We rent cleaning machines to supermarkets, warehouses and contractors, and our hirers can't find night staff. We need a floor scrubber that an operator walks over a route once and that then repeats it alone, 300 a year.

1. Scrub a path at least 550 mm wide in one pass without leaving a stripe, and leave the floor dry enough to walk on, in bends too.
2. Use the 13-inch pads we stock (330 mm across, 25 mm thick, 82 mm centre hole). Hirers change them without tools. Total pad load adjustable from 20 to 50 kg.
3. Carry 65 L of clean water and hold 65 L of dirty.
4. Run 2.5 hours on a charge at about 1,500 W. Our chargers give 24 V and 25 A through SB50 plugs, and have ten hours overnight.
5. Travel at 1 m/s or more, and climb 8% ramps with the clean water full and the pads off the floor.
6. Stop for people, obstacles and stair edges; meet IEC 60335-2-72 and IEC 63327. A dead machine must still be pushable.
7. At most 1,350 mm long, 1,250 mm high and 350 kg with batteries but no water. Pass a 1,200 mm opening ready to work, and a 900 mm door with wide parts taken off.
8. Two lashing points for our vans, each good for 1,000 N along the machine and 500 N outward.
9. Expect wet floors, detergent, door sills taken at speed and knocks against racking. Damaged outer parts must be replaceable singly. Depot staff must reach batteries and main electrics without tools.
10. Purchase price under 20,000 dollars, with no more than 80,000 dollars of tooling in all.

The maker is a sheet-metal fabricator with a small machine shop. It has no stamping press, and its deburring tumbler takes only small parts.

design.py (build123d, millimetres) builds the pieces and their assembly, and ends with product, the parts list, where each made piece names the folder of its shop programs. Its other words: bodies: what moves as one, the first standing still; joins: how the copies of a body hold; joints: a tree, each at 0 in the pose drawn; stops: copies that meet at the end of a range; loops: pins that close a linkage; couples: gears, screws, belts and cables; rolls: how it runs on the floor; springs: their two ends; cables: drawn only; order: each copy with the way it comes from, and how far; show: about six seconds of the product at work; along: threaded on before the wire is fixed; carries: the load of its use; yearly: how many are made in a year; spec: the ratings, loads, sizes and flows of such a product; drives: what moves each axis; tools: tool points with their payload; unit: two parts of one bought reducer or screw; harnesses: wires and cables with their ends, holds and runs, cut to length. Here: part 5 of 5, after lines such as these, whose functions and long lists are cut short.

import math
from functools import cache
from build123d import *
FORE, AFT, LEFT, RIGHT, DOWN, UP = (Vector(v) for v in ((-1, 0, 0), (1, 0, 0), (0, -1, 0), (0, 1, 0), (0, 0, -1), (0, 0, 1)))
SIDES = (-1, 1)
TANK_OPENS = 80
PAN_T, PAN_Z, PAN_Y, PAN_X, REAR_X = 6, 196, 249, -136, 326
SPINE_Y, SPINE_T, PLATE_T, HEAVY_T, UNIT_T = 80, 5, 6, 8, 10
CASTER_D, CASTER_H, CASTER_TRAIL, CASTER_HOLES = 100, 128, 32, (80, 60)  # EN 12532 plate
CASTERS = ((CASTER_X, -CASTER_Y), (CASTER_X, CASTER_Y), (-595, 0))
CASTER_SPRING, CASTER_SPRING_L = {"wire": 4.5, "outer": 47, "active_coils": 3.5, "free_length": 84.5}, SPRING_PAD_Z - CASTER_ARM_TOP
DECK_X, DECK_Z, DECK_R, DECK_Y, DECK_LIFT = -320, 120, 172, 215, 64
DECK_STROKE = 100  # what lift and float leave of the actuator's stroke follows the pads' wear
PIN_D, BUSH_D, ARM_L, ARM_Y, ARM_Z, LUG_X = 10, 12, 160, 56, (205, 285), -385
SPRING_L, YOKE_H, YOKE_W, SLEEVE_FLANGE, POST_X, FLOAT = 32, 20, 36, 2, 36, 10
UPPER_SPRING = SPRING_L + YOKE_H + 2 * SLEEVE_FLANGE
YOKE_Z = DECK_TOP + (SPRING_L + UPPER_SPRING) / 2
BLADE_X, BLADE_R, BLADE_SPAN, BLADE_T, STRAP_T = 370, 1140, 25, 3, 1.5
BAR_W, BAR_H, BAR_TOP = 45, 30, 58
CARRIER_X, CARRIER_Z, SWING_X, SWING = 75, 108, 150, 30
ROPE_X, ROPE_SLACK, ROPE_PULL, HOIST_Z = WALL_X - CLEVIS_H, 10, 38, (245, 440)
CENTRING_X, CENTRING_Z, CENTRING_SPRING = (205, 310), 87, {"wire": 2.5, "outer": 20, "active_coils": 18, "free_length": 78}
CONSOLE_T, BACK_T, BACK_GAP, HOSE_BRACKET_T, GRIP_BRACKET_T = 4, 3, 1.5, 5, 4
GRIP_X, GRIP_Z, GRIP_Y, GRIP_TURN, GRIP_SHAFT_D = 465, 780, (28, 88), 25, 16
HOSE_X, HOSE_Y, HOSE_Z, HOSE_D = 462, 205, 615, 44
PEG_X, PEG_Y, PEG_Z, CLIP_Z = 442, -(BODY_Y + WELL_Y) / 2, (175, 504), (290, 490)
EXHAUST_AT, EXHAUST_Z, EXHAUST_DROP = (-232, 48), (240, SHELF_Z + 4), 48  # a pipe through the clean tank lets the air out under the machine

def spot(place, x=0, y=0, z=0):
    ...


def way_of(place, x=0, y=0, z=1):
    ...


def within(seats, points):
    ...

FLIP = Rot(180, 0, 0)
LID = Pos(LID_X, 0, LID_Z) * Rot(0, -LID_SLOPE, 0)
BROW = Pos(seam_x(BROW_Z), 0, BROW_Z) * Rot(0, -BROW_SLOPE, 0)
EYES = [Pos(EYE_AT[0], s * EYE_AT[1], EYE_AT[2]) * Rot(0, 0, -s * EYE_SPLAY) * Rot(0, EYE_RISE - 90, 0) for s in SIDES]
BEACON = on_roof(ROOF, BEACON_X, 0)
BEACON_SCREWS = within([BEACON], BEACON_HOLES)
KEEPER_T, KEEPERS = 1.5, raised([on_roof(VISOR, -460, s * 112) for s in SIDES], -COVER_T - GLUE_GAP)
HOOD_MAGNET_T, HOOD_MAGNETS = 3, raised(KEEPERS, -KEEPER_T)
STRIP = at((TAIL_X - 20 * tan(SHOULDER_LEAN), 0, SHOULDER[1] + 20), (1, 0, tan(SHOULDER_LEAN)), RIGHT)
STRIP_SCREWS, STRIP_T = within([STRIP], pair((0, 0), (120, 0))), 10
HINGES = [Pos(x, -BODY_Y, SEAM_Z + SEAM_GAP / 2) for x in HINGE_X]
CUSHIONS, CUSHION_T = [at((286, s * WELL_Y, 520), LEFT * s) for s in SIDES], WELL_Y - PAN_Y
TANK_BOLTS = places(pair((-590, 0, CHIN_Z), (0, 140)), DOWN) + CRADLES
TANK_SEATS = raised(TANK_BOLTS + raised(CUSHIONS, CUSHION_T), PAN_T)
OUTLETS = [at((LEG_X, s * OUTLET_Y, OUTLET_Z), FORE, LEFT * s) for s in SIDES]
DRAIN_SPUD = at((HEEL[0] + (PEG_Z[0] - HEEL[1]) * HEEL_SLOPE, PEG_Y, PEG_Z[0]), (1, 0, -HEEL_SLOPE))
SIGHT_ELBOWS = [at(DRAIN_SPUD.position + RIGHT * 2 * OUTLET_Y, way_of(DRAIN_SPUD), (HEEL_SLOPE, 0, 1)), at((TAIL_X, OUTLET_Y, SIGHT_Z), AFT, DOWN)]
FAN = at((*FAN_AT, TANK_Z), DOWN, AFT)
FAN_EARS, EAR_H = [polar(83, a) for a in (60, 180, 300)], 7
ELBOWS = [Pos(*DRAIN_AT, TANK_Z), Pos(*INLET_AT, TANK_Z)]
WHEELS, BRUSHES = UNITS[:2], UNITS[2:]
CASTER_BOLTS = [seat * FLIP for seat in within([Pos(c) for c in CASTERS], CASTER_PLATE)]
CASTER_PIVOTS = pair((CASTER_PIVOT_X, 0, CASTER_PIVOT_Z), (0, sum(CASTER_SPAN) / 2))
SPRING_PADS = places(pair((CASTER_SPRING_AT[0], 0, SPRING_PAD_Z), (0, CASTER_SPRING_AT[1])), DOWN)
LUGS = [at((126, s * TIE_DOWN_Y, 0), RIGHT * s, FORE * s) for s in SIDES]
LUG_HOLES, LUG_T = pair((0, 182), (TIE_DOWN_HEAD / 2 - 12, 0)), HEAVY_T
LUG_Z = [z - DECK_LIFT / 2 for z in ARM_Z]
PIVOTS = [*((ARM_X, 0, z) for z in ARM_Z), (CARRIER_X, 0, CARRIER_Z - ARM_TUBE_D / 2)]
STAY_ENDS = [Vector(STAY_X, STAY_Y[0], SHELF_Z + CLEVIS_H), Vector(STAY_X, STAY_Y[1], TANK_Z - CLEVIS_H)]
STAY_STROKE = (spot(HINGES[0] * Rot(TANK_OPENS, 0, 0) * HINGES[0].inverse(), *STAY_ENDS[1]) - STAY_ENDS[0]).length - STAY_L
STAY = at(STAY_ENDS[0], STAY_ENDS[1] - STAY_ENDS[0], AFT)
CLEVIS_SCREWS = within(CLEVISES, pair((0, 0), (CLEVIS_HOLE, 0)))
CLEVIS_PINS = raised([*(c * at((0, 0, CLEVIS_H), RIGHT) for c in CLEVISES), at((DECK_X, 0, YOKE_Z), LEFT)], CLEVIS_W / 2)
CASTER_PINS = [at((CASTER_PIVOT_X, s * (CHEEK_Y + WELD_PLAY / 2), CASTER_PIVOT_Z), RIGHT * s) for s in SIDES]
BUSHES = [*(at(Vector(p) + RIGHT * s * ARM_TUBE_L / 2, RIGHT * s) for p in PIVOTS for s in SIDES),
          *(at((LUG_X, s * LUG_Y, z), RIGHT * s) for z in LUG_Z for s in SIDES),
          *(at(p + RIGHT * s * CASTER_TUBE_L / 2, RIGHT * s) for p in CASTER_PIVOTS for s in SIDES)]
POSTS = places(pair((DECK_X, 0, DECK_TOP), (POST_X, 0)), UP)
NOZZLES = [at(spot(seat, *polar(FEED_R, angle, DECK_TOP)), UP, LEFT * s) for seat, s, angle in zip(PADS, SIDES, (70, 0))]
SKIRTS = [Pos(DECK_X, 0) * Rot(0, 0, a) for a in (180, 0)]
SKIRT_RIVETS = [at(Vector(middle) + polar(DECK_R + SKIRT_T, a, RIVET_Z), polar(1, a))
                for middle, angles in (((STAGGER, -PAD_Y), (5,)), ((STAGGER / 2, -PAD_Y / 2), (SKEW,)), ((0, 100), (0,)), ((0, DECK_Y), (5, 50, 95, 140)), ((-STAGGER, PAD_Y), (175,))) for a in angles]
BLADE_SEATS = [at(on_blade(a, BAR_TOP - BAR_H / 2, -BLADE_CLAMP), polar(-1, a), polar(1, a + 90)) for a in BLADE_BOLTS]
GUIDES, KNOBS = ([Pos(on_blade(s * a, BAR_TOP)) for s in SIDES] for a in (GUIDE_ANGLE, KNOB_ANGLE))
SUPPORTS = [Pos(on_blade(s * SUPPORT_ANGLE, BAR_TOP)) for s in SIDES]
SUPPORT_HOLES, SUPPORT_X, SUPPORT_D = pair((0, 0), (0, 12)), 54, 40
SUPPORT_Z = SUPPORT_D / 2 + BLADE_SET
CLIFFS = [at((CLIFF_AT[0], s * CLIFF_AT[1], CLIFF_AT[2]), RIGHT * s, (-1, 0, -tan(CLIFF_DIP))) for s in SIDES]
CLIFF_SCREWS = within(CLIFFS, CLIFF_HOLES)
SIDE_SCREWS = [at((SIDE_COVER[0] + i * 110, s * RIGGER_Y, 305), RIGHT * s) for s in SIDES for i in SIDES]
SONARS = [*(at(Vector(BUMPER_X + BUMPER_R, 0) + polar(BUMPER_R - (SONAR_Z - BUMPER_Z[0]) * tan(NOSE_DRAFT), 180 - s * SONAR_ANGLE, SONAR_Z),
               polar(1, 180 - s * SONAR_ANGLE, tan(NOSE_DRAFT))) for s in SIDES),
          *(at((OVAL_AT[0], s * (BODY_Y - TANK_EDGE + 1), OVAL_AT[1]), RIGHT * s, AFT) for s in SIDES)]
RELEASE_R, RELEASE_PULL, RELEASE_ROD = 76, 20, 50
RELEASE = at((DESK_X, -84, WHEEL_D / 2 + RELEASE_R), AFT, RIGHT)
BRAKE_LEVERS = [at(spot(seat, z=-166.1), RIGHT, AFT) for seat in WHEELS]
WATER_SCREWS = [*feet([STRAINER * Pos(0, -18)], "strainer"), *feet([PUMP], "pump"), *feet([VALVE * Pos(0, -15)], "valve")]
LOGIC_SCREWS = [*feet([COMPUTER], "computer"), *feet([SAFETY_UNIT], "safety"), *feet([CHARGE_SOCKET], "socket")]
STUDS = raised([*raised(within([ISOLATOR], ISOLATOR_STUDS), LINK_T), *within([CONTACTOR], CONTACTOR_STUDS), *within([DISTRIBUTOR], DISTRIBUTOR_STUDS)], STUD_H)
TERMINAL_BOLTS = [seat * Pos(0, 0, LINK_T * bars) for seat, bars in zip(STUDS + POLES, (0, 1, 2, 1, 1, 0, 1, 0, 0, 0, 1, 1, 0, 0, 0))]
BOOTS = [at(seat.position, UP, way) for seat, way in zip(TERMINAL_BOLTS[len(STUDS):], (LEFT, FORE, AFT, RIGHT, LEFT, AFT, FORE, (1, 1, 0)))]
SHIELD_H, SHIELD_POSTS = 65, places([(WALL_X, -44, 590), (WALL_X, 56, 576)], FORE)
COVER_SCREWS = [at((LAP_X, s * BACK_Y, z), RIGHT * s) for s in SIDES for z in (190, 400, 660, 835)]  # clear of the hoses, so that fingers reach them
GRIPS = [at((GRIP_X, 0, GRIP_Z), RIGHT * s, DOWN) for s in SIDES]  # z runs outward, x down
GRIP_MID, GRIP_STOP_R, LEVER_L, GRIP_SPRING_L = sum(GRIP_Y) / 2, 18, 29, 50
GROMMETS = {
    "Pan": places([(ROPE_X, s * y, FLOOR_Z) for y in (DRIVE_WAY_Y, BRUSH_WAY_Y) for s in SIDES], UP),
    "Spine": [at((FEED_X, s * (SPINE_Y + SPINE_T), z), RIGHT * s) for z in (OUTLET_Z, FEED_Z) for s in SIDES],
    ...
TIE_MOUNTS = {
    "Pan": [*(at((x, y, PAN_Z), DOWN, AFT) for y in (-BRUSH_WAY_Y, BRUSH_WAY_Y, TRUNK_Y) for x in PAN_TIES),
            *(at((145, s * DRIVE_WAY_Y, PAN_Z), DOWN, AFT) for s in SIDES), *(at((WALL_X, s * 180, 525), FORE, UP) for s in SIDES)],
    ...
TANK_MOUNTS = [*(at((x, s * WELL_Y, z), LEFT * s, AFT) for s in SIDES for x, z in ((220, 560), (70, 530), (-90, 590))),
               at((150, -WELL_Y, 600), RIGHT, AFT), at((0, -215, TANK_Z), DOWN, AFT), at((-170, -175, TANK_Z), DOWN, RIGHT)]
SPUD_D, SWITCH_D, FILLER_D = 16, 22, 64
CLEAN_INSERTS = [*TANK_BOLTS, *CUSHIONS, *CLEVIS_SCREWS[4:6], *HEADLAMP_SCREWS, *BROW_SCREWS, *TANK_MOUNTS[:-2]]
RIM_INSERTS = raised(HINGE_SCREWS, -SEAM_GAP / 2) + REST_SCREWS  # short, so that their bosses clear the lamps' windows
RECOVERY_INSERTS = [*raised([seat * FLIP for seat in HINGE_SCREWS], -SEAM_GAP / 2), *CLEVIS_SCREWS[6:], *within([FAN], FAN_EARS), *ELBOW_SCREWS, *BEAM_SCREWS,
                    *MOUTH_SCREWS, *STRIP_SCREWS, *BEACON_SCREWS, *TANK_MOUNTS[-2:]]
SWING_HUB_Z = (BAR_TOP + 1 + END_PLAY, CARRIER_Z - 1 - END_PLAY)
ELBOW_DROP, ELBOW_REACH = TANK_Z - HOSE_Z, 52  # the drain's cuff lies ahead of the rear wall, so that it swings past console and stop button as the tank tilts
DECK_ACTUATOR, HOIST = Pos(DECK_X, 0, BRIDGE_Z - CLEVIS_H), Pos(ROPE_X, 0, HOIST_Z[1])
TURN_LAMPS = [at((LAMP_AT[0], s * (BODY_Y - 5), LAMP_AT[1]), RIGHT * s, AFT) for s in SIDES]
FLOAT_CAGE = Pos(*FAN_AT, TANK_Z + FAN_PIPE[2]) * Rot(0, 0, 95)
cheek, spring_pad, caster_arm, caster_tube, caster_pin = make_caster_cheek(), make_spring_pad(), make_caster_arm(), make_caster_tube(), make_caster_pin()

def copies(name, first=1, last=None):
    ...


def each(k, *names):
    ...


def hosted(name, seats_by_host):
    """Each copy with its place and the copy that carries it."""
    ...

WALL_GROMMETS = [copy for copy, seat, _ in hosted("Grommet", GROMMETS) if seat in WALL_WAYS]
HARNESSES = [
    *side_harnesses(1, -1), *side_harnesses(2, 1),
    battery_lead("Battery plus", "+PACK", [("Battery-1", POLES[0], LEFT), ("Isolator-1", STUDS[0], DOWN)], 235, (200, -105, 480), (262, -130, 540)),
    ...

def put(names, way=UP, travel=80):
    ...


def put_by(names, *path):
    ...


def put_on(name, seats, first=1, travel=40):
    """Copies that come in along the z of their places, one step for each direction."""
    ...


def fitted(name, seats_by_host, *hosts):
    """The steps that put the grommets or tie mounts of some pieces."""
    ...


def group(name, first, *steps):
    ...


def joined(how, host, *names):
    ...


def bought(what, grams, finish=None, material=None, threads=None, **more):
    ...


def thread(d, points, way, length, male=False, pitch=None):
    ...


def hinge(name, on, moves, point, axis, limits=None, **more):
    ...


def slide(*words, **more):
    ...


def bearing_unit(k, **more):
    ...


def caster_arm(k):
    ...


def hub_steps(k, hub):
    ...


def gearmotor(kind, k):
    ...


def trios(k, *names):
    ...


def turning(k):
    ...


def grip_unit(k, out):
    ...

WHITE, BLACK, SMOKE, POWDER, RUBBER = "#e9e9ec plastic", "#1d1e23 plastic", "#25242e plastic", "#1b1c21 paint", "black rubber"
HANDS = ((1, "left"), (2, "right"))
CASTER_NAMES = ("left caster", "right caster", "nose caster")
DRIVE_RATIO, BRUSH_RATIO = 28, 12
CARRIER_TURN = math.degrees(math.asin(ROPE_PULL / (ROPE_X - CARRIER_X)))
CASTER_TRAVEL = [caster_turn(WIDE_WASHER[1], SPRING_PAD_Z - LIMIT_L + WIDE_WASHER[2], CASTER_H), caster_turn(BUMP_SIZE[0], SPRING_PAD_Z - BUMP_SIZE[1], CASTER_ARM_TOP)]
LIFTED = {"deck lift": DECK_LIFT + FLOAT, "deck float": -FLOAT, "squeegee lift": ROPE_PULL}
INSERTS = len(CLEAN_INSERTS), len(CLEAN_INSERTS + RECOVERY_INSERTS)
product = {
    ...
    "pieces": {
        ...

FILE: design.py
        "Strainer": bought("suction strainer with clear bowl and stop valve, barbs 10", 130, "clear", "PC"),
        "Pump": bought("diaphragm pump 24 V 15 W, 1.5 L/min, inlet barb 10, outlet push-in 6", 600),
        "Valve": bought("solenoid valve 24 V 5 W, push-in 6", 140, "#2a4f9b plastic"),
        "Nozzle": bought("push-in elbow 6 with drip tube, thread M10", 20, "brass", "brass CW617N", thread(10, [(0, 0)], DOWN, UNIT_T, True)),
        "Water tee": bought("push-in tee 6 with stud M6", 18, threads=thread(6, [(0, 0)], DOWN, PLATE_T, True)),
        **dict.fromkeys(("Outlet elbow", "Sight elbow"), bought("spin-weld elbow, barb 10", 10, material="HDPE")),
        "Outlet tee": bought("spin-weld corner tee, barbs 10", 12, material="HDPE"),
        "Drain spud": bought("spin-weld spud, barb 14", 6, material="HDPE"),
        "Stopper elbow": bought("push-on swept elbow 25 to 14", 110, "#b9d432 plastic", "TPE"),
        "Filler neck": bought("spin-weld neck 64", 18, WHITE, "HDPE", thread(FILLER_D, [(0, 0, 3)], UP, 11, True, 4)),
        "Filler cap": bought("screw cap 64", 20, BLACK, "PP", thread(FILLER_D, [(0, 0, 3)], UP, 11, pitch=4)),
        "Empty switch": bought("float switch 24 V with sealing grommet 22, short stem", 25),
        "Full switch": bought("float switch 24 V with sealing grommet 22, stem 175", 40),
        "Suction motor": bought("two-stage tangential suction motor 24 V 500 W, 1400 mm of water", 2600, "zinc steel"),
        "Float cage": bought("float shut-off with foam screen, for pipe 50", 110, "grey plastic", "PP"),
        "Float ball": bought("float shut-off with foam screen, for pipe 50", 10, WHITE, "PP"),
        "Hose elbow": bought("flanged hose elbow 38 with face seal", 60, material="PP"),
        "Exhaust elbow": bought("rubber elbow 38 with sealing lip and worm-drive clip", 60, RUBBER, "rubber EPDM"),
        "Inlet bend": bought("rubber hose bend 40, 180 degrees", 100, RUBBER, "rubber EPDM"),
        "Hose cuff": bought("rubber hose cuff 38 with worm-drive clip", 35, RUBBER, "rubber EPDM"),
        "Hose clip": bought("pipe clip 44 with stud M5", 15, "#c9ccd2 plastic", "PA6", thread(5, [(0, 0)], DOWN, HOSE_BRACKET_T, True)),
        "Drain cuff": bought("drain hose cuff 38 with cap", 80, RUBBER, "rubber EPDM"),
    },
    "bodies": {
        "frame": ["Pan-1"],
        **{f"{side} wheel": turning(k) + each(k, "Wheel hub", "Tyre", "Drive output") for k, side in HANDS},
        **{f"{side} {name.lower()}": [f"{name}-{k}"] for k, side in HANDS for name in ("Drive rotor", "Brake lever")},
        "release handle": ["Release handle-1"],
        **{f"{side} caster arm": [*caster_arm(k), f"Caster plate-{k}", *copies("Caster bolt", 4 * k - 3, 4 * k)] for k, side in HANDS},
        **{f"{name} {part}": [f"Caster {part}-{k}"] for k, name in enumerate(CASTER_NAMES, 1) for part in ("fork", "wheel")},
        **{name: [*each(k, "Arm tube", "Deck pin"), *copies("Deck arm", 2 * k - 1, 2 * k), *copies("Pivot bush", 2 * k - 1, 2 * k), f"Pin clip-{k + 3}"] for k, name in ((1, "lower arm"), (2, "upper arm"))},
        "deck": [*each(1, "Deck plate", "Deck hood", "Water tee"), *copies("Hood washer", 1, 8), *copies("Hood screw", 1, 8), *copies("Skirt rivet", 1, 16), *copies("Pivot bush", 7, 10), *copies("Outer ring", 3, 4), *copies("Roller ring", 3, 4),
                 *copies("Flange bolt", 9, 16), *copies("Gearbox screw", 5, 8), *copies("Bearing housing", 3, 4), *copies("Bearing spacer", 3, 4), *copies("Lip seal", 3, 4),
                 *(c for k in (1, 2) for c in each(k, "Deck lug", "Skirt", "Brush gearbox", "Brush motor", "Nozzle", "Spring post", "Post washer")), *copies("Deck spring", 1, 4)],
        **{f"{side} brush": turning(k + 2) + each(k, "Brush hub", "Brush output", "Clutch plate", "Pad driver", "Hook facing", "Floor pad", "Pad holder")
           + trios(k, "Drive pin", "Hub magnet", "Pad screw") for k, side in HANDS},
        **{f"{side} brush rotor": [f"Brush rotor-{k}"] for k, side in HANDS},
        "yoke": ["Yoke-1", *copies("Guide sleeve", 1, 4), "Clevis pin-5", "Pin clip-10"],
        "deck actuator": ["Deck actuator-1"],
        "deck actuator rod": ["Deck actuator rod-1"],
        "squeegee actuator rod": ["Squeegee actuator rod-1"],
        "carrier": [*each(1, "Carrier", "Eye bolt", "Swing pivot", "Pivot nut"), "Arm tube-3", "Spring pin-2", "Centring spring-1", *copies("Pivot bush", 5, 6), *copies("Stop post", 1, 2), *copies("Swing buffer", 1, 2)],
        "squeegee": [*each(1, "Swing arm", "Swing hub", "Squeegee bar", "Front blade", "Rear blade", "Front strap", "Rear strap", "Spigot"), *copies("Blade bolt", 1, 8), *copies("Wing nut", 1, 8),
                     *copies("Tab screw", 1, 4), *copies("End washer", 5, 6), "Hose cuff-3", "Spring pin-1",
                     *(c for k in (1, 2) for c in each(k, "Swing bush", "Star knob", "Roller screw", "End plug", "Plug screw", "Support tab", "Support fork", "Support nut", "Setting nut"))],
        **{f"{side} {name.lower()}": [f"{name}-{k}"] for k, side in HANDS for name in ("Guide roller", "Support wheel")},
        **{f"{side} grip": each(k, "Grip shaft", "Grip clip", "Grip lever", "Grip magnet", "Grip bar", "Grip") for k, side in HANDS},
        "recovery tank": [*each(1, "Recovery tank", "Inlet pipe", "Debris basket", "Inlet bend", "Fan pipe", "Float cage", "Fan gasket", "Suction motor", "Full switch", "Tank strip",
                                "Beacon", "Beacon conduit", "Exhaust elbow", "Mouth frame"), *copies("Insert", INSERTS[0] + 1, INSERTS[1]), *copies("Upper leaf", 1, 2), *copies("Hinge screw", 11, 16),
                          *(c for k in (1, 2) for c in each(k, "Hose elbow", "Hose cuff", "Tank beam", "Beacon screw")), *copies("Floor washer", 1, 19), *copies("Floor screw", 1, 20), *copies("Washer", 3, 4), *copies("Tank screw", 1, 5),
                          *copies("Mouth washer", 1, 4), *copies("Mouth screw", 1, 4), "Clevis-4", *copies("Stay screw", 3, 4), "Clevis pin-4", "Pin clip-9", *copies("Stud mount", 8, 9)],
        "stay tube": ["Stay tube-1"],
        "stay rod": ["Stay rod-1"],
        "float": ["Float ball-1"],
        "lid": ["Lid-1", "Lid seal-1"],
    },
    "joins": [
        # MIG welds
        *joined("weld", "Pan-1", *(c for k in (1, 2) for c in each(k, "Spine", "Hanger", "Caster cheek", "Lug plate", "Spring pad", "Tank bracket")), *each(1, "Left outrigger", "Right outrigger", "Left cradle", "Right cradle")),
        *(j for k, side in HANDS for j in joined("weld", f"Spine-{k}", *each(1, "Bulkhead", "Bridge", f"{side.title()} outrigger"))),
        *joined("weld", "Cross beam-1", "Pan-1", *copies("Spine", 1, 2), *copies("Hanger", 1, 2)),
        *joined("weld", "Bulkhead-1", "Nose caster bracket-1"), *joined("weld", "Deck plate-1", *copies("Deck lug", 1, 2)),
        *(j for k in (1, 2) for j in joined("weld", f"Arm tube-{k}", *copies("Deck arm", 2 * k - 1, 2 * k))),
        *joined("weld", "Carrier-1", "Arm tube-3", *copies("Stop post", 1, 2)), ["Swing hub-1", "Swing arm-1", "weld"], *(j for k in (1, 2) for j in joined("weld", f"Caster beam-{k}", *each(k, "Caster tube", "Caster arm"))),
        *joined("weld", "Console-1", "Console top-1", "Console floor-1"),
        # Polyethylene welds: fittings are spun in, pipes and peg are welded with hot gas
        *joined("weld", "Clean tank-1", *each(1, "Conduit", "Outlet elbow", "Outlet tee", "Drain spud", "Drain peg", "Filler neck", "Exhaust pipe"), *copies("Sight elbow", 1, 2)),
        *joined("weld", "Recovery tank-1", *each(1, "Inlet pipe", "Fan pipe", "Beacon conduit")),
        # The inserts are pressed hot into their cored pockets, until they lie flush
        *joined("press", "Clean tank-1", *copies("Insert", 1, INSERTS[0]), *copies("Rim insert", 1, len(RIM_INSERTS))),
        *joined("press", "Recovery tank-1", *copies("Insert", INSERTS[0] + 1, INSERTS[1])),
        *joined("press", "Clean tank-1", *copies("Lamp grommet", 1, 2), *copies("Oval insert", 1, 2), "Empty switch-1"),
        ["Full switch-1", "Recovery tank-1", "press"], ["Exhaust elbow-1", "Suction motor-1", "clamp"], ["Lid seal-1", "Lid-1", "press"], ["Socket cap-1", "Charge socket-1", "press"],
        ["Spring pin-1", "Swing arm-1", "press"], ["Spring pin-2", "Carrier-1", "press"], *([f"Pole boot-{k}", f"Terminal bolt-{len(STUDS) + k}", "press"] for k in range(1, len(BOOTS) + 1)),
        *(j for k in (1, 2) for j in ([f"Tank cushion-{k}", f"Tank bracket-{k}", "glue"], [f"Cover seal-{k}", "Console-1", "glue"])),
        *([copy, host, "press"] for copy, _, host in hosted("Grommet", GROMMETS)), *([copy, host, "glue"] for copy, _, host in hosted("Tie mount", TIE_MOUNTS)),
        *(j for k in range(1, 5) for j in joined("press", f"Bearing housing-{k}", f"Lip seal-{k}") + joined("press", f"Spindle-{k}", *each(k, "Inner ring", "Ribbed ring"))),
        *([f"Pivot bush-{k}", host, "press"] for k, host in enumerate([f"Arm tube-{k}" for k in (1, 1, 2, 2, 3, 3)] + copies("Deck lug", 1, 2) * 2 + [f"Caster tube-{k}" for k in (1, 1, 2, 2)], 1)),
        *joined("press", "Swing hub-1", *copies("Swing bush", 1, 2)), *joined("press", "Bumper-1", *copies("Sonar", 1, 2)),
        *joined("press", "Bulkhead-1", *copies("Standoff", 1, 6)), *joined("press", "Console-1", *copies("Standoff", 7, 12)),
        *(j for k in (1, 2) for j in (*joined("press", f"Grip bracket-{k}", *copies("Grip bush", 2 * k - 1, 2 * k), *copies("Grip dowel", 3 * k - 2, 3 * k)),
                                      [f"Grip lever-{k}", f"Grip shaft-{k}", "press"], [f"Grip-{k}", f"Grip bar-{k}", "glue"], [f"Hinge pin-{k}", f"Lower leaf-{k}", "press"],
                                      [f"Sonar-{k + 2}", f"Oval insert-{k}", "press"], [f"Eye sonar-{k}", "Sensor carrier-1", "glue"],
                                      [f"Turn lamp-{k}", f"Lamp grommet-{k}", "press"], [f"Grip magnet-{k}", f"Grip shaft-{k}", "glue"],
                                      [f"Swing buffer-{k}", f"Stop post-{k}", "press"], [f"Bump rubber-{k}", f"Spring pad-{k}", "glue"], [f"Hook facing-{k}", f"Pad driver-{k}", "weld"],
                                      *joined("press", f"Brush hub-{k}", *trios(k, "Drive pin")), *joined("glue", f"Brush hub-{k}", *trios(k, "Hub magnet")),
                                      *joined("magnet", f"Clutch plate-{k}", *trios(k, "Hub magnet")), [f"Hose cuff-{k}", f"Hose elbow-{k}", "clamp"],
                                      [f"Hood magnet-{k}", "Sensor carrier-1", "glue"], [f"Keeper-{k}", "Sensor hood-1", "glue"], [f"Keeper-{k}", f"Hood magnet-{k}", "magnet"])),
        *joined("press", "Yoke-1", *copies("Guide sleeve", 1, 4)), ["Hose cuff-3", "Spigot-1", "clamp"],
        *joined("press", "Stud shield-1", *copies("Hand screw", 1, 2)), *joined("press", "Console cover-1", *copies("Hand screw", 3, 10)),
        *([f"Grip bar-{k}", f"Grip shaft-{k}", "glue"] for k in (1, 2)),  # thread locker
        ["Stopper elbow-1", "Drain peg-1", "press"], ["Float cage-1", "Fan pipe-1", "press"], ["Spigot-1", "Squeegee bar-1", "glue"], ["Safety edge-1", "Bumper-1", "glue"],
        ["Fan gasket-1", "Suction motor-1", "glue"], ["Display-1", "Panel housing-1", "glue"], ["Drain cuff-1", "Hose clip-1", "clamp"],
        ["Inlet bend-1", "Inlet pipe-1", "press"], ["Debris basket-1", "Inlet bend-1", "press"],
    ],
    "joints": [
        *(hinge(f"{side} {name}", "frame", f"{side} {name}", WHEELS[k - 1].position, LEFT) for k, side in HANDS for name in ("wheel", "drive rotor")),
        slide("brake release", "frame", "release handle", spot(RELEASE, z=-10), AFT, [0, RELEASE_PULL], holds_by=["Release handle-1", "Release guide-1"]),
        *(hinge(f"{side} brake lever", "frame", f"{side} brake lever", BRAKE_LEVERS[k - 1].position, RIGHT, [0, math.degrees(RELEASE_PULL / RELEASE_R)]) for k, side in HANDS),
        # The arms drop below level where the floor falls away, as on a ramp's crest
        *(hinge(f"{side} caster arm", "frame", f"{side} caster arm", CASTER_PIVOTS[k - 1], LEFT, CASTER_TRAVEL) for k, side in HANDS),
        *(hinge(f"{name} swivel", on, f"{name} fork", (*c, 115), UP) for name, c, on in zip(CASTER_NAMES, CASTERS, ("left caster arm", "right caster arm", "frame"))),
        *(hinge(f"{name} wheel", f"{name} fork", f"{name} wheel", (x + CASTER_TRAIL, y, CASTER_D / 2), LEFT) for name, (x, y) in zip(CASTER_NAMES, CASTERS)),
        hinge("deck actuator pivot", "frame", "deck actuator", DECK_ACTUATOR.position, LEFT),
        slide("deck lift", "deck actuator", "deck actuator rod", (DECK_X, 0, 290), UP, [DECK_LIFT + FLOAT - DECK_STROKE, DECK_LIFT + FLOAT], after={"deck float": 0}),
        hinge("lower arm", "frame", "lower arm", PIVOTS[0], LEFT),
        hinge("upper arm", "frame", "upper arm", PIVOTS[1], LEFT),
        hinge("deck pivot", "lower arm", "deck", (LUG_X, 0, LUG_Z[0]), LEFT),
        slide("deck float", "deck", "yoke", (DECK_X, 0, YOKE_Z), DOWN, [-FLOAT, FLOAT], after={"deck lift": 20}),
        *(hinge(f"{side} {name}", "deck", f"{side} {name}", BRUSHES[k - 1].position, UP) for k, side in HANDS for name in ("brush", "brush rotor")),
        slide("squeegee lift", "frame", "squeegee actuator rod", (ROPE_X, 0, 315), UP, [-ROPE_SLACK, ROPE_PULL]),
        hinge("carrier", "frame", "carrier", PIVOTS[2], LEFT, [-CARRIER_TURN * ROPE_SLACK / ROPE_PULL, CARRIER_TURN]),
        hinge("squeegee swing", "carrier", "squeegee", (SWING_X, 0, sum(SWING_HUB_Z) / 2), UP, [-SWING, SWING]),
        *(hinge(f"{side} guide roller", "squeegee", f"{side} guide roller", spot(GUIDES[k - 1], z=20), UP) for k, side in HANDS),
        *(hinge(f"{side} support wheel", "squeegee", f"{side} support wheel", spot(SUPPORTS[k - 1], SUPPORT_X, 0, SUPPORT_Z - BAR_TOP), LEFT) for k, side in HANDS),
        *(hinge(f"{side} grip", "frame", f"{side} grip", spot(GRIPS[k - 1], z=GRIP_MID), LEFT, [-GRIP_TURN, GRIP_TURN]) for k, side in HANDS),
        hinge("tank hinge", "frame", "recovery tank", HINGES[0].position, AFT, [0, TANK_OPENS]),
        hinge("stay pivot", "frame", "stay tube", STAY_ENDS[0], AFT),
        slide("stay", "stay tube", "stay rod", spot(STAY, z=45), way_of(STAY), [0, STAY_STROKE]),
        slide("float", "recovery tank", "float", spot(FLOAT_CAGE, 64, 0, -73), UP, [0, 49.7], holds_by="load"),
        slide("lid", "recovery tank", "lid", LID.position, way_of(LID), [0, 120], loose=True),
    ],
    "loops": [
        {"between": ["upper arm", "deck"], "at": [LUG_X, 0, LUG_Z[1]], "axis": LEFT},
        {"between": ["deck actuator rod", "yoke"], "at": [DECK_X, 0, YOKE_Z], "axis": LEFT},
        {"between": ["stay rod", "recovery tank"], "at": STAY_ENDS[1], "axis": AFT},
    ],
    "couples": [
        *({"follows": f"{side} drive rotor", "drive": f"{side} wheel", "ratio": DRIVE_RATIO, "between": each(k, "Drive rotor", "Drive output"), "unit": True} for k, side in HANDS),
        *({"follows": f"{side} brush rotor", "drive": f"{side} brush", "ratio": BRUSH_RATIO, "between": each(k, "Brush rotor", "Brush output"), "unit": True} for k, side in HANDS),
        *({"follows": f"{side} brake lever", "drive": "brake release", "ratio": math.degrees(1 / RELEASE_R), "cable": True} for _, side in HANDS),
        # Once the squeegee is on the floor the rope goes slack, and the carrier follows the floor
        {"follows": "carrier", "drive": "squeegee lift", "ratio": CARRIER_TURN / ROPE_PULL, "cable": True},
    ],
    "stops": [
        {"joint": "deck float", "at": FLOAT, "between": ["Guide sleeve-1", "Deck plate-1"]},
        {"joint": "deck float", "at": -FLOAT, "between": ["Guide sleeve-3", "Post washer-1"]},
        *({"joint": f"{side} caster arm", "at": turn, "between": each(k, "Caster arm", stop)} for k, side in HANDS for turn, stop in zip(CASTER_TRAVEL, ("Limit washer", "Bump rubber"))),
        *({"joint": "squeegee swing", "at": -s * SWING, "between": ["Swing arm-1", f"Swing buffer-{k}"]} for k, s in enumerate(SIDES, 1)),
        *({"joint": "float", "at": rise, "between": ["Float ball-1", "Float cage-1"]} for rise in (0, 49.7)),
        {"joint": "tank hinge", "at": 0, "between": ["Recovery tank-1", "Tank rest-1"]},
        {"joint": "tank hinge", "at": TANK_OPENS, "between": ["Stay rod-1", "Stay tube-1"]},
    ],
    "springs": [
        *({"copy": f"Deck spring-{k}", "from": ["deck", post.position], "to": ["yoke", spot(post, z=SPRING_L)]} for k, post in enumerate(POSTS, 1)),
        *({"copy": f"Deck spring-{k}", "from": ["yoke", spot(post, z=UPPER_SPRING)], "to": ["deck", spot(post, z=UPPER_SPRING + SPRING_L)]} for k, post in enumerate(POSTS, 3)),
        *({"copy": f"Caster spring-{k}", "from": ["frame", SPRING_PADS[k - 1].position], "to": [f"{side} caster arm", spot(SPRING_PADS[k - 1], z=CASTER_SPRING_L)]} for k, side in HANDS),
        {"copy": "Centring spring-1", "from": ["squeegee", [CENTRING_X[0], 0, CENTRING_Z]], "to": ["carrier", [CENTRING_X[1], 0, CENTRING_Z]]},
        *({"copy": f"Grip spring-{k}", "from": [f"{side} grip", spot(GRIPS[k - 1], LEVER_L, 0, GRIP_MID)], "to": ["frame", spot(GRIPS[k - 1], LEVER_L + GRIP_SPRING_L, 0, GRIP_MID)]} for k, side in HANDS),
    ],
    "rolls": {"along": FORE, "wheels": [*([f"{side} wheel", f"Tyre-{k}"] for k, side in HANDS), *([f"{name} wheel", f"Caster wheel-{k}"] for k, name in enumerate(CASTER_NAMES, 1))]},
    "drives": [
        *({"joint": f"{side} wheel", "by": each(k, "Drive motor", "Drive rotor"), "rated": 20, "peak": 42, "speed": 640, "brake": True} for k, side in HANDS),
        *({"joint": f"{side} brush", "by": each(k, "Brush motor", "Brush rotor"), "rated": 17, "peak": 34, "speed": 1320} for k, side in HANDS),
        {"joint": "deck lift", "by": ["Deck actuator-1", "Deck actuator rod-1"], "rated": 750, "peak": 1000, "speed": 15, "brake": True},
        {"joint": "squeegee lift", "by": ["Squeegee actuator-1", "Squeegee actuator rod-1"], "rated": 300, "peak": 400, "speed": 15, "brake": True},
    ],
    "harnesses": HARNESSES,

    # Supply: four 6 V gel blocks in series, 24 V 200 Ah, 63 A in usual work and 94 A with every motor at its rating; 100 A fuse in the middle of the pack;
    #   isolator; 50 mm2 leads and copper bars.
    # Ahead of the contactor: charge socket (30 A fuse, Charge) and logic (10 A fuse, Logic), which the key switch turns on. No drive is fed from here.
    # Behind the contactor: two motor drivers (40 A each, feeds), the suction motor (25 A and relay, Suction), and +24M (5 A, Logic and Trunk) for
    #   both actuators' H-bridges, pump, valve and the suction relay's coil.
    # Each driver runs a travel motor with its brake and encoder (drive cables) and a brush motor (brush cables), on CAN (well harnesses); it won't
    #   drive while its brake is released by hand.
    # Control board: +24S, 3 A, for computer, safety controller, contactor coil, beacon, turn lamps, full switch and flank sonars; +3V3 for grips and panel;
    #   +24F, 3 A, through the Trunk for the sensor board, head lamp, scanners, sonars and floor-drop sensors.
    # Stop button, safety edge, floor-drop sensors and the nose scanner's field open the safety controller's relay (SAFE), and a charger's plug opens the
    #   socket's contact (READY); either drops the contactor, and the brakes close. The controller picks the field by speed (FIELD1, FIELD2).
    # With the key at hand (HAND) it heeds only the stop button, and the machine moves only by its grips, so that it can be backed away from an obstacle.
    "cables": [
        {"d": 3, "finish": "stainless steel", "through": [["squeegee actuator rod", [ROPE_X, 0, HOIST_Z[0] - 11], DOWN], ["carrier", [ROPE_X, 0, CARRIER_Z + PLATE_T + 22], DOWN]]},  # lift rope
        *({"d": 2, "finish": "stainless steel", "through": [[f"{side} brake lever", spot(BRAKE_LEVERS[k - 1], 7, -RELEASE_R), AFT], ["release handle", spot(RELEASE, z=-RELEASE_ROD), AFT]]}
          for k, side in HANDS),  # brake ropes
        # Corrugated stretch hoses, bore 38, which follow the tank as it tilts: suction, then drain
        {"d": HOSE_D, "finish": RUBBER, "through": [
            ["squeegee", [BLADE_X, 0, BAR_TOP + 38], UP], ["frame", [430, 60, 280], [0.6, 0.4, 0.7]], ["frame", [HOSE_X, HOSE_Y, CLIP_Z[1] - 15], UP], ["frame", [HOSE_X, HOSE_Y, CLIP_Z[1] + 30], UP],
            ["frame", [HOSE_X - 95, HOSE_Y, HOSE_Z], FORE], ["frame", [REAR_X - 20, HOSE_Y, HOSE_Z], FORE], ["recovery tank", spot(ELBOWS[1], ELBOW_REACH, 0, -ELBOW_DROP), FORE]]},
        {"d": HOSE_D, "finish": RUBBER, "through": [
            ["recovery tank", spot(ELBOWS[0], ELBOW_REACH, 0, -ELBOW_DROP), AFT], ["frame", [HOSE_X, -HOSE_Y, HOSE_Z - 130], DOWN], ["frame", [HOSE_X, -HOSE_Y, CLIP_Z[0] + 25], DOWN]]},
    ],
    "order": [
        # Frame
        {"put": ["Pan-1"]}, put(copies("Spine", 1, 2), FORE + DOWN, 700), put("Cross beam-1", DOWN, 200), put(copies("Hanger", 1, 2), DOWN),
        put([*(c for k in (1, 2) for c in each(k, "Caster cheek", "Lug plate", "Spring pad")), "Left cradle-1", "Right cradle-1"], DOWN, 200),
        put("Left outrigger-1", LEFT, 200), put("Right outrigger-1", RIGHT, 200), put("Bulkhead-1", FORE), put("Nose caster bracket-1", DOWN, 200), put("Bridge-1"), put(copies("Tank bracket", 1, 2), UP, 200),
        put(copies("Standoff", 1, 6), AFT, 30), *fitted("Grommet", GROMMETS, *list(GROMMETS)[:5]), *fitted("Tie mount", TIE_MOUNTS, *list(TIE_MOUNTS)[:-1]),
        *put_on("Tank cushion", [seat * FLIP for seat in CUSHIONS]),
        # Actuators and battery tray
        put("Clevis-1", AFT, 120), put("Clevis-2", FORE), *put_on("Clevis screw", CLEVIS_SCREWS[:4]),
        put(each(1, "Deck actuator", "Deck actuator rod"), DOWN, 500), put(each(1, "Squeegee actuator", "Squeegee actuator rod"), FORE, 150),
        *put_on("Clevis pin", CLEVIS_PINS[:2], travel=46), put("Pin clip-6", FORE), put("Pin clip-7", FORE),
        put("Battery tray-1", UP, 500), put(copies("Tie rod", 1, 2), UP, 500), put(copies("Tie rod nut", 3, 4), DOWN, 200),
        # Caster arms and drives; until it is pinned, each arm is lifted to let its wheel's bearing unit pass
        put(copies("Bump rubber", 1, 2) + copies("Caster spring", 1, 2), DOWN, 150),
        *(step for k, s in enumerate(SIDES, 1) for step in (
            group(f"caster arm {k}", f"Caster arm-{k}", put(f"Caster beam-{k}"), put(f"Caster tube-{k}", LEFT * s), *put_on("Pivot bush", BUSHES[2 * k + 8:2 * k + 10], 2 * k + 9)),
            put_by(gearmotor("Drive", k), LEFT * s * (UNIT_T + 1), DOWN * 200), put(copies("Gearbox screw", 2 * k - 1, 2 * k), RIGHT * s, 90),
            put(f"@caster arm {k}", DOWN, 200), *bearing_unit(k, aside=dict.fromkeys(caster_arm(k), UP * 15)))),
        *put_on("Caster pin", CASTER_PINS, travel=200), put(copies("Pin clip", 11, 12), DOWN, 30), put(copies("Limit washer", 1, 2), DOWN), put(copies("Limit screw", 1, 2), DOWN, 150),
        *put_on("Tie down lug", LUGS), *put_on("Lug bolt", within(LUGS, LUG_HOLES)),
        # Arms, wheels and casters
        *(step for k, way in ((1, DOWN), (2, UP)) for step in (
            group(f"arm {k}", f"Arm tube-{k}", *(put(f"{name}-{2 * k - 1 + i}", RIGHT * s) for name in ("Deck arm", "Pivot bush") for i, s in enumerate(SIDES))), put_by(f"@arm {k}", AFT * 10, way * 320))),
        group("swing arm", "Swing arm-1", put("Swing hub-1"), put("Swing bush-1", DOWN), put("Swing bush-2"), put("Spring pin-1", DOWN)),
        group("carrier", "Carrier-1", put("Arm tube-3", DOWN), put(copies("Stop post", 1, 2), DOWN), put("Pivot bush-5", LEFT), put("Pivot bush-6", RIGHT), put("Eye bolt-1"), put(copies("Swing buffer", 1, 2), DOWN),
              put("Spring pin-2"), put("@swing arm", DOWN), put("Swing pivot-1", DOWN), put("Pivot nut-1"), put("Centring spring-1", LEFT)),
        put("@carrier", DOWN, 200), put(copies("Frame pin", 1, 3), LEFT, 400), put(copies("Pin clip", 1, 2), AFT, 20), put("Pin clip-3", DOWN, 150),
        *(step for k in (1, 2) for step in hub_steps(k, each(k, "Wheel hub", "Tyre"))),
        *(put(each(k, "Caster plate", "Caster fork", "Caster wheel"), DOWN, 150) for k in (1, 2, 3)), *put_on("Caster bolt", CASTER_BOLTS, travel=150),
        # Deck
        group("hood", "Deck hood-1", put("Skirt-1", LEFT, 400), put("Skirt-2", RIGHT, 400), *put_on("Skirt rivet", [half * seat for half in SKIRTS for seat in SKIRT_RIVETS])),
        group("yoke", "Yoke-1", put(copies("Guide sleeve", 1, 2), DOWN), put(copies("Guide sleeve", 3, 4))),
        *(group(f"brush hub {k}", f"Brush hub-{k}", put(trios(k, "Drive pin", "Hub magnet"), DOWN)) for k in (1, 2)),
        group("deck", "Deck plate-1", put(copies("Deck lug", 1, 2)), *put_on("Pivot bush", BUSHES[6:10], 7), put([*copies("Nozzle", 1, 2), "Water tee-1"], UP, 100),
              put("@hood", DOWN), put(copies("Hood washer", 1, 8), DOWN, 100), put(copies("Hood screw", 1, 8), DOWN, 100), put(copies("Deck spring", 1, 2)), put("@yoke", UP, 150), put(copies("Deck spring", 3, 4)),
              put(copies("Post washer", 1, 2)), put(copies("Spring post", 1, 2), UP, 160),
              *(step for k in (1, 2) for step in (put(gearmotor("Brush", k), UP, 160), put(copies("Gearbox screw", 2 * k + 3, 2 * k + 4), DOWN, 90), *bearing_unit(k + 2), *hub_steps(k + 2, f"@brush hub {k}")))),
        put("@deck", DOWN, 400), put(copies("Deck pin", 1, 2), LEFT, 400), put_by("Clevis pin-5", LEFT * 46, UP * 100, AFT * 80, UP * 250), put([*copies("Pin clip", 4, 5), "Pin clip-10"], UP, 30),
        *(step for k in (1, 2) for step in (
            group(f"pad {k}", f"Clutch plate-{k}", *(put(name, DOWN) for name in (*each(k, "Pad driver", "Hook facing", "Floor pad", "Pad holder"), trios(k, "Pad screw")))),
            put(f"@pad {k}", DOWN, DECK_LIFT))),
        # Water, nose sensors and power
        put(each(1, "Strainer", "Pump"), UP, 300), put_by("Valve-1", UP * 70, FORE * 8, UP * 230), *put_on("Unit screw", WATER_SCREWS, travel=300),
        put("Sensor board-1", FORE), put(copies("Board screw", 1, 6), FORE),
        group("scanner", "Nose scanner-1", put("Scanner bracket-1"), put(copies("Scanner screw", 1, 2)), *put_on("Cliff sensor", CLIFFS), *put_on("Cliff screw", CLIFF_SCREWS)),
        put("@scanner", FORE, 120), put(copies("Scanner screw", 3, 4), FORE),
        group("bumper", "Bumper-1", put("Safety edge-1", FORE, 250), *put_on("Sonar", SONARS[:2])), put("@bumper", FORE, 250), put(copies("Cover screw", 1, 2), UP, 400),
        # Clean tank
        group("clean tank", "Clean tank-1", *put_on("Insert", CLEAN_INSERTS), *put_on("Rim insert", RIM_INSERTS), put(each(1, "Conduit", "Exhaust pipe"), DOWN, 400),
              put(each(1, "Outlet elbow", "Outlet tee"), FORE), put("Drain spud-1", way_of(DRAIN_SPUD)), put("Drain peg-1", AFT),
              put("Filler neck-1"), *put_on("Sight elbow", SIGHT_ELBOWS), *put_on("Stud mount", TANK_MOUNTS[:-2]), put("Empty switch-1", FORE), put("Filler cap-1"), *put_on("Lamp grommet", TURN_LAMPS),
              *put_on("Turn lamp", TURN_LAMPS), *put_on("Oval insert", SONARS[2:]), *put_on("Sonar", SONARS[2:], 3), put([*copies("Lower leaf", 1, 2), *copies("Tank rest", 1, 2), "Clevis-3"], UP, 120),
              put([*copies("Hinge screw", 1, 10), *copies("Stay screw", 1, 2)], UP, 120)),
        put("@clean tank", UP, 700), *put_on("Tank washer", TANK_SEATS), *put_on("Tank bolt", TANK_BOLTS), *put_on("Cushion bolt", CUSHIONS), put("Stopper elbow-1", AFT),
        put([*copies("Motor driver", 1, 2), *each(1, "Isolator", "Contactor", "Distributor")], FORE), put_by(copies("Unit screw", 7, 16), FORE * 150, UP * 400), put(copies("Bus bar", 1, 2), FORE), put("Bus bar-3", FORE),
        put("Head lamp-1", FORE), put("Lamp bezel-1", FORE), put(copies("Washer", 1, 2), FORE), put(copies("Lamp screw", 1, 2), FORE),
        *(put(name, way_of(BROW)) for name in ("Sensor carrier-1", "Upper scanner-1", copies("Brow screw", 1, 2))), *put_on("Eye sonar", EYES), *put_on("Hood magnet", HOOD_MAGNETS),
        # Console
        group("console", "Console-1", put(each(1, "Console top", "Console floor"), AFT, 120), put(copies("Standoff", 7, 12), FORE), put("Stop button-1", LEFT), put("Ring nut-1", RIGHT),
              put("Key switch-1", RIGHT), put("Ring nut-2", LEFT), put(each(1, "Release guide", "Release handle"), AFT), put("Ring nut-3", FORE), put("Cover seal-1", LEFT), put("Cover seal-2", RIGHT),
              put("Charge socket-1", RIGHT), put("Socket cap-1", RIGHT), put(each(1, "Computer", "Safety controller", "Control board"), AFT, 120), *put_on("Console screw", LOGIC_SCREWS), put(copies("Board screw", 7, 12), AFT),
              put("Panel base-1"), put(copies("Unit screw", 17, 18)), *fitted("Grommet", GROMMETS, "Console", "Console floor", "Panel base"), *fitted("Tie mount", TIE_MOUNTS, "Console"),
              put(copies("Long pillar", 1, 6)), put("Panel board-1"), put(copies("Short pillar", 1, 6))),
        put("@console", AFT, 200), put(copies("Console bolt", 1, 6), AFT, 120), put(WALL_GROMMETS, AFT),
        # Batteries
        *(put(f"Battery-{k}", UP, 500) for k in (1, 4, 2, 3)),
        put("Battery bar-1", UP, 250), put(copies("Tie rod nut", 1, 2)), put("Main fuse-1"),
        *put_on("Terminal bolt", TERMINAL_BOLTS), *put_on("Pole boot", BOOTS), put_by(copies("Shield pillar", 1, 2), FORE * 90, UP * 300), put("Stud shield-1", FORE, 15), *put_on("Hand screw", SHIELD_POSTS),
        # Covers
        put("Nose cover-1", FORE, 250), put(copies("Cover screw", 3, 4), DOWN, 250),
        put(copies("Post screw", 1, 2), DOWN, 250), put("Side cover-1", LEFT), put("Side cover-2", RIGHT), *put_on("Cover screw", SIDE_SCREWS, 5),
        group("sensor hood", "Sensor hood-1", *put_on("Keeper", [seat * FLIP for seat in KEEPERS], travel=60)), put("@sensor hood", way_of(BROW * Rot(0, -26, 0)), 100),
        # Recovery tank
        group("basket", "Debris basket-1", put("Inlet bend-1")),
        group("recovery tank", "Recovery tank-1", *put_on("Insert", RECOVERY_INSERTS, INSERTS[0] + 1), put(each(1, "Inlet pipe", "Fan pipe"), DOWN, 360),
              put("Beacon conduit-1", way_of(BEACON), 400), put(["Full switch-1", *copies("Stud mount", 8, 9)], DOWN, 200),
              put(each(1, "Float cage", "Float ball"), UP, 300), put("@basket", UP, 200), put("Fan gasket-1", DOWN),
              put(["Suction motor-1", "Clevis-4", *(c for k in (1, 2) for c in each(k, "Hose elbow", "Tank beam", "Upper leaf"))], DOWN), put("Tank strip-1", way_of(STRIP)), put(copies("Washer", 3, 4), way_of(STRIP)), put(copies("Floor washer", 1, 19), DOWN),
              put([*copies("Hinge screw", 11, 16), *copies("Floor screw", 1, 20), *copies("Stay screw", 3, 4)], DOWN), put(copies("Hose cuff", 1, 2), AFT, 30), *put_on("Tank screw", within([FAN], FAN_EARS) + STRIP_SCREWS),
              put("Exhaust elbow-1", FORE, 20), *(put(name, way_of(LID), 120) for name in ("Mouth frame-1", copies("Mouth washer", 1, 4), copies("Mouth screw", 1, 4))),
              put(each(1, "Stay tube", "Stay rod"), DOWN), put("Clevis pin-4", way_of(CLEVIS_PINS[3]), 46), put("Pin clip-9", DOWN)),
        put_by("@recovery tank", UP * 60, LEFT * 12, UP * 400), put(copies("Hinge pin", 1, 2), AFT, 130), put("Clevis pin-3", way_of(CLEVIS_PINS[2]), 46), put("Pin clip-8", UP, 20),
        put("Beacon-1", way_of(BEACON)), *put_on("Beacon screw", BEACON_SCREWS), group("lid", "Lid-1", put("Lid seal-1", -way_of(LID))), put("@lid", way_of(LID), 120),
        # Handle and panel
        grip_unit(1, LEFT), grip_unit(2, RIGHT),
        group("handle", "Console cover-1", *fitted("Grommet", GROMMETS, "Console cover"), put("@grip 1", AFT), put("@grip 2", AFT), put(copies("Case pillar", 1, 2), AFT), put(copies("Console screw", 11, 18) + copies("Handle screw", 1, 2), FORE),
              put(copies("Hose bracket", 1, 2), AFT), put(copies("Console screw", 7, 10), FORE), put(copies("Hose clip", 1, 2), AFT)),
        put("@handle", AFT, 150), *put_on("Hand screw", COVER_SCREWS, 3), put("Handle case-1", AFT), put(copies("Handle screw", 3, 4), AFT),
        *put_on("Grip bar", GRIPS), *put_on("Grip", GRIPS, travel=120), put("Drain cuff-1", DOWN),
        group("panel", "Panel housing-1", put("Display-1", DOWN, 120), put("Selector-1"), put("Ring nut-4", DOWN, 120), put("Keypad-1", DOWN, 120)), put("@panel", UP, 120), put(copies("Panel screw", 1, 6)),
        # Squeegee
        group("squeegee", "Squeegee bar-1", put("Spigot-1"), put(copies("End plug", 1, 2), DOWN), put(copies("End washer", 5, 6), DOWN), put(copies("Plug screw", 1, 2), DOWN),
              put("Front blade-1", FORE, 150), put("Rear blade-1", AFT, 150), put("Front strap-1", FORE, 150), put("Rear strap-1", AFT, 150),
              *put_on("Blade bolt", BLADE_SEATS, travel=80), *put_on("Wing nut", [seat * FLIP for seat in BLADE_SEATS]), put(copies("Guide roller", 1, 2) + copies("Support tab", 1, 2)),
              put(copies("Roller screw", 1, 2) + copies("Tab screw", 1, 4)), put(copies("Setting nut", 1, 2), DOWN), *(put(each(k, "Support fork", "Support wheel"), DOWN) for k in (1, 2)), put(copies("Support nut", 1, 2))),
        put("@squeegee", AFT, 250), put(copies("Star knob", 1, 2), UP, 30), put("Hose cuff-3", UP, 30),
    ],
    "show": [
        {"move": LIFTED, "seconds": 1},
        {"move": {**dict.fromkeys(LIFTED, 0), "left grip": 20, "right grip": 20, "left brush": 360, "right brush": -360}, "seconds": 1.2},
        {"move": {"roll": 450, "left brush": 2340, "right brush": -2340, "squeegee swing": 18}, "seconds": 1.5, "steady": True},
        {"move": {"roll": 900, "left brush": 4320, "right brush": -4320, "squeegee swing": -18}, "seconds": 1.5, "steady": True},
        {"move": {**LIFTED, "squeegee swing": 0, "left grip": 0, "right grip": 0}, "seconds": 1.2},
    ],
    "tools": [{"on": "Clean tank-1", "at": [-280, 0, 530], "payload_kg": 65}],
    # 65 L of water in either tank
    "carries": [{"on": ["Clean tank-1"], "newtons": 640}, {"on": ["Recovery tank-1"], "newtons": 640}],
    "spec": {"size": [1200, None, 1090], "grams": 310000, "volts": 24, "watts": 1500, "run_hours": 2.5, "flows": [
        {"of": "water", "bar": 0.05, "in": spot(OUTLETS[1], z=-2), "out": spot(NOZZLES[0], z=-68), "bore": 3.5},
        {"of": "air", "bar": 0.14, "in": [BLADE_X, 0, BAR_TOP - 15], "out": [*EXHAUST_AT, EXHAUST_Z[0] + 5], "open": {"float": 0}, "bore": 25}]},
}
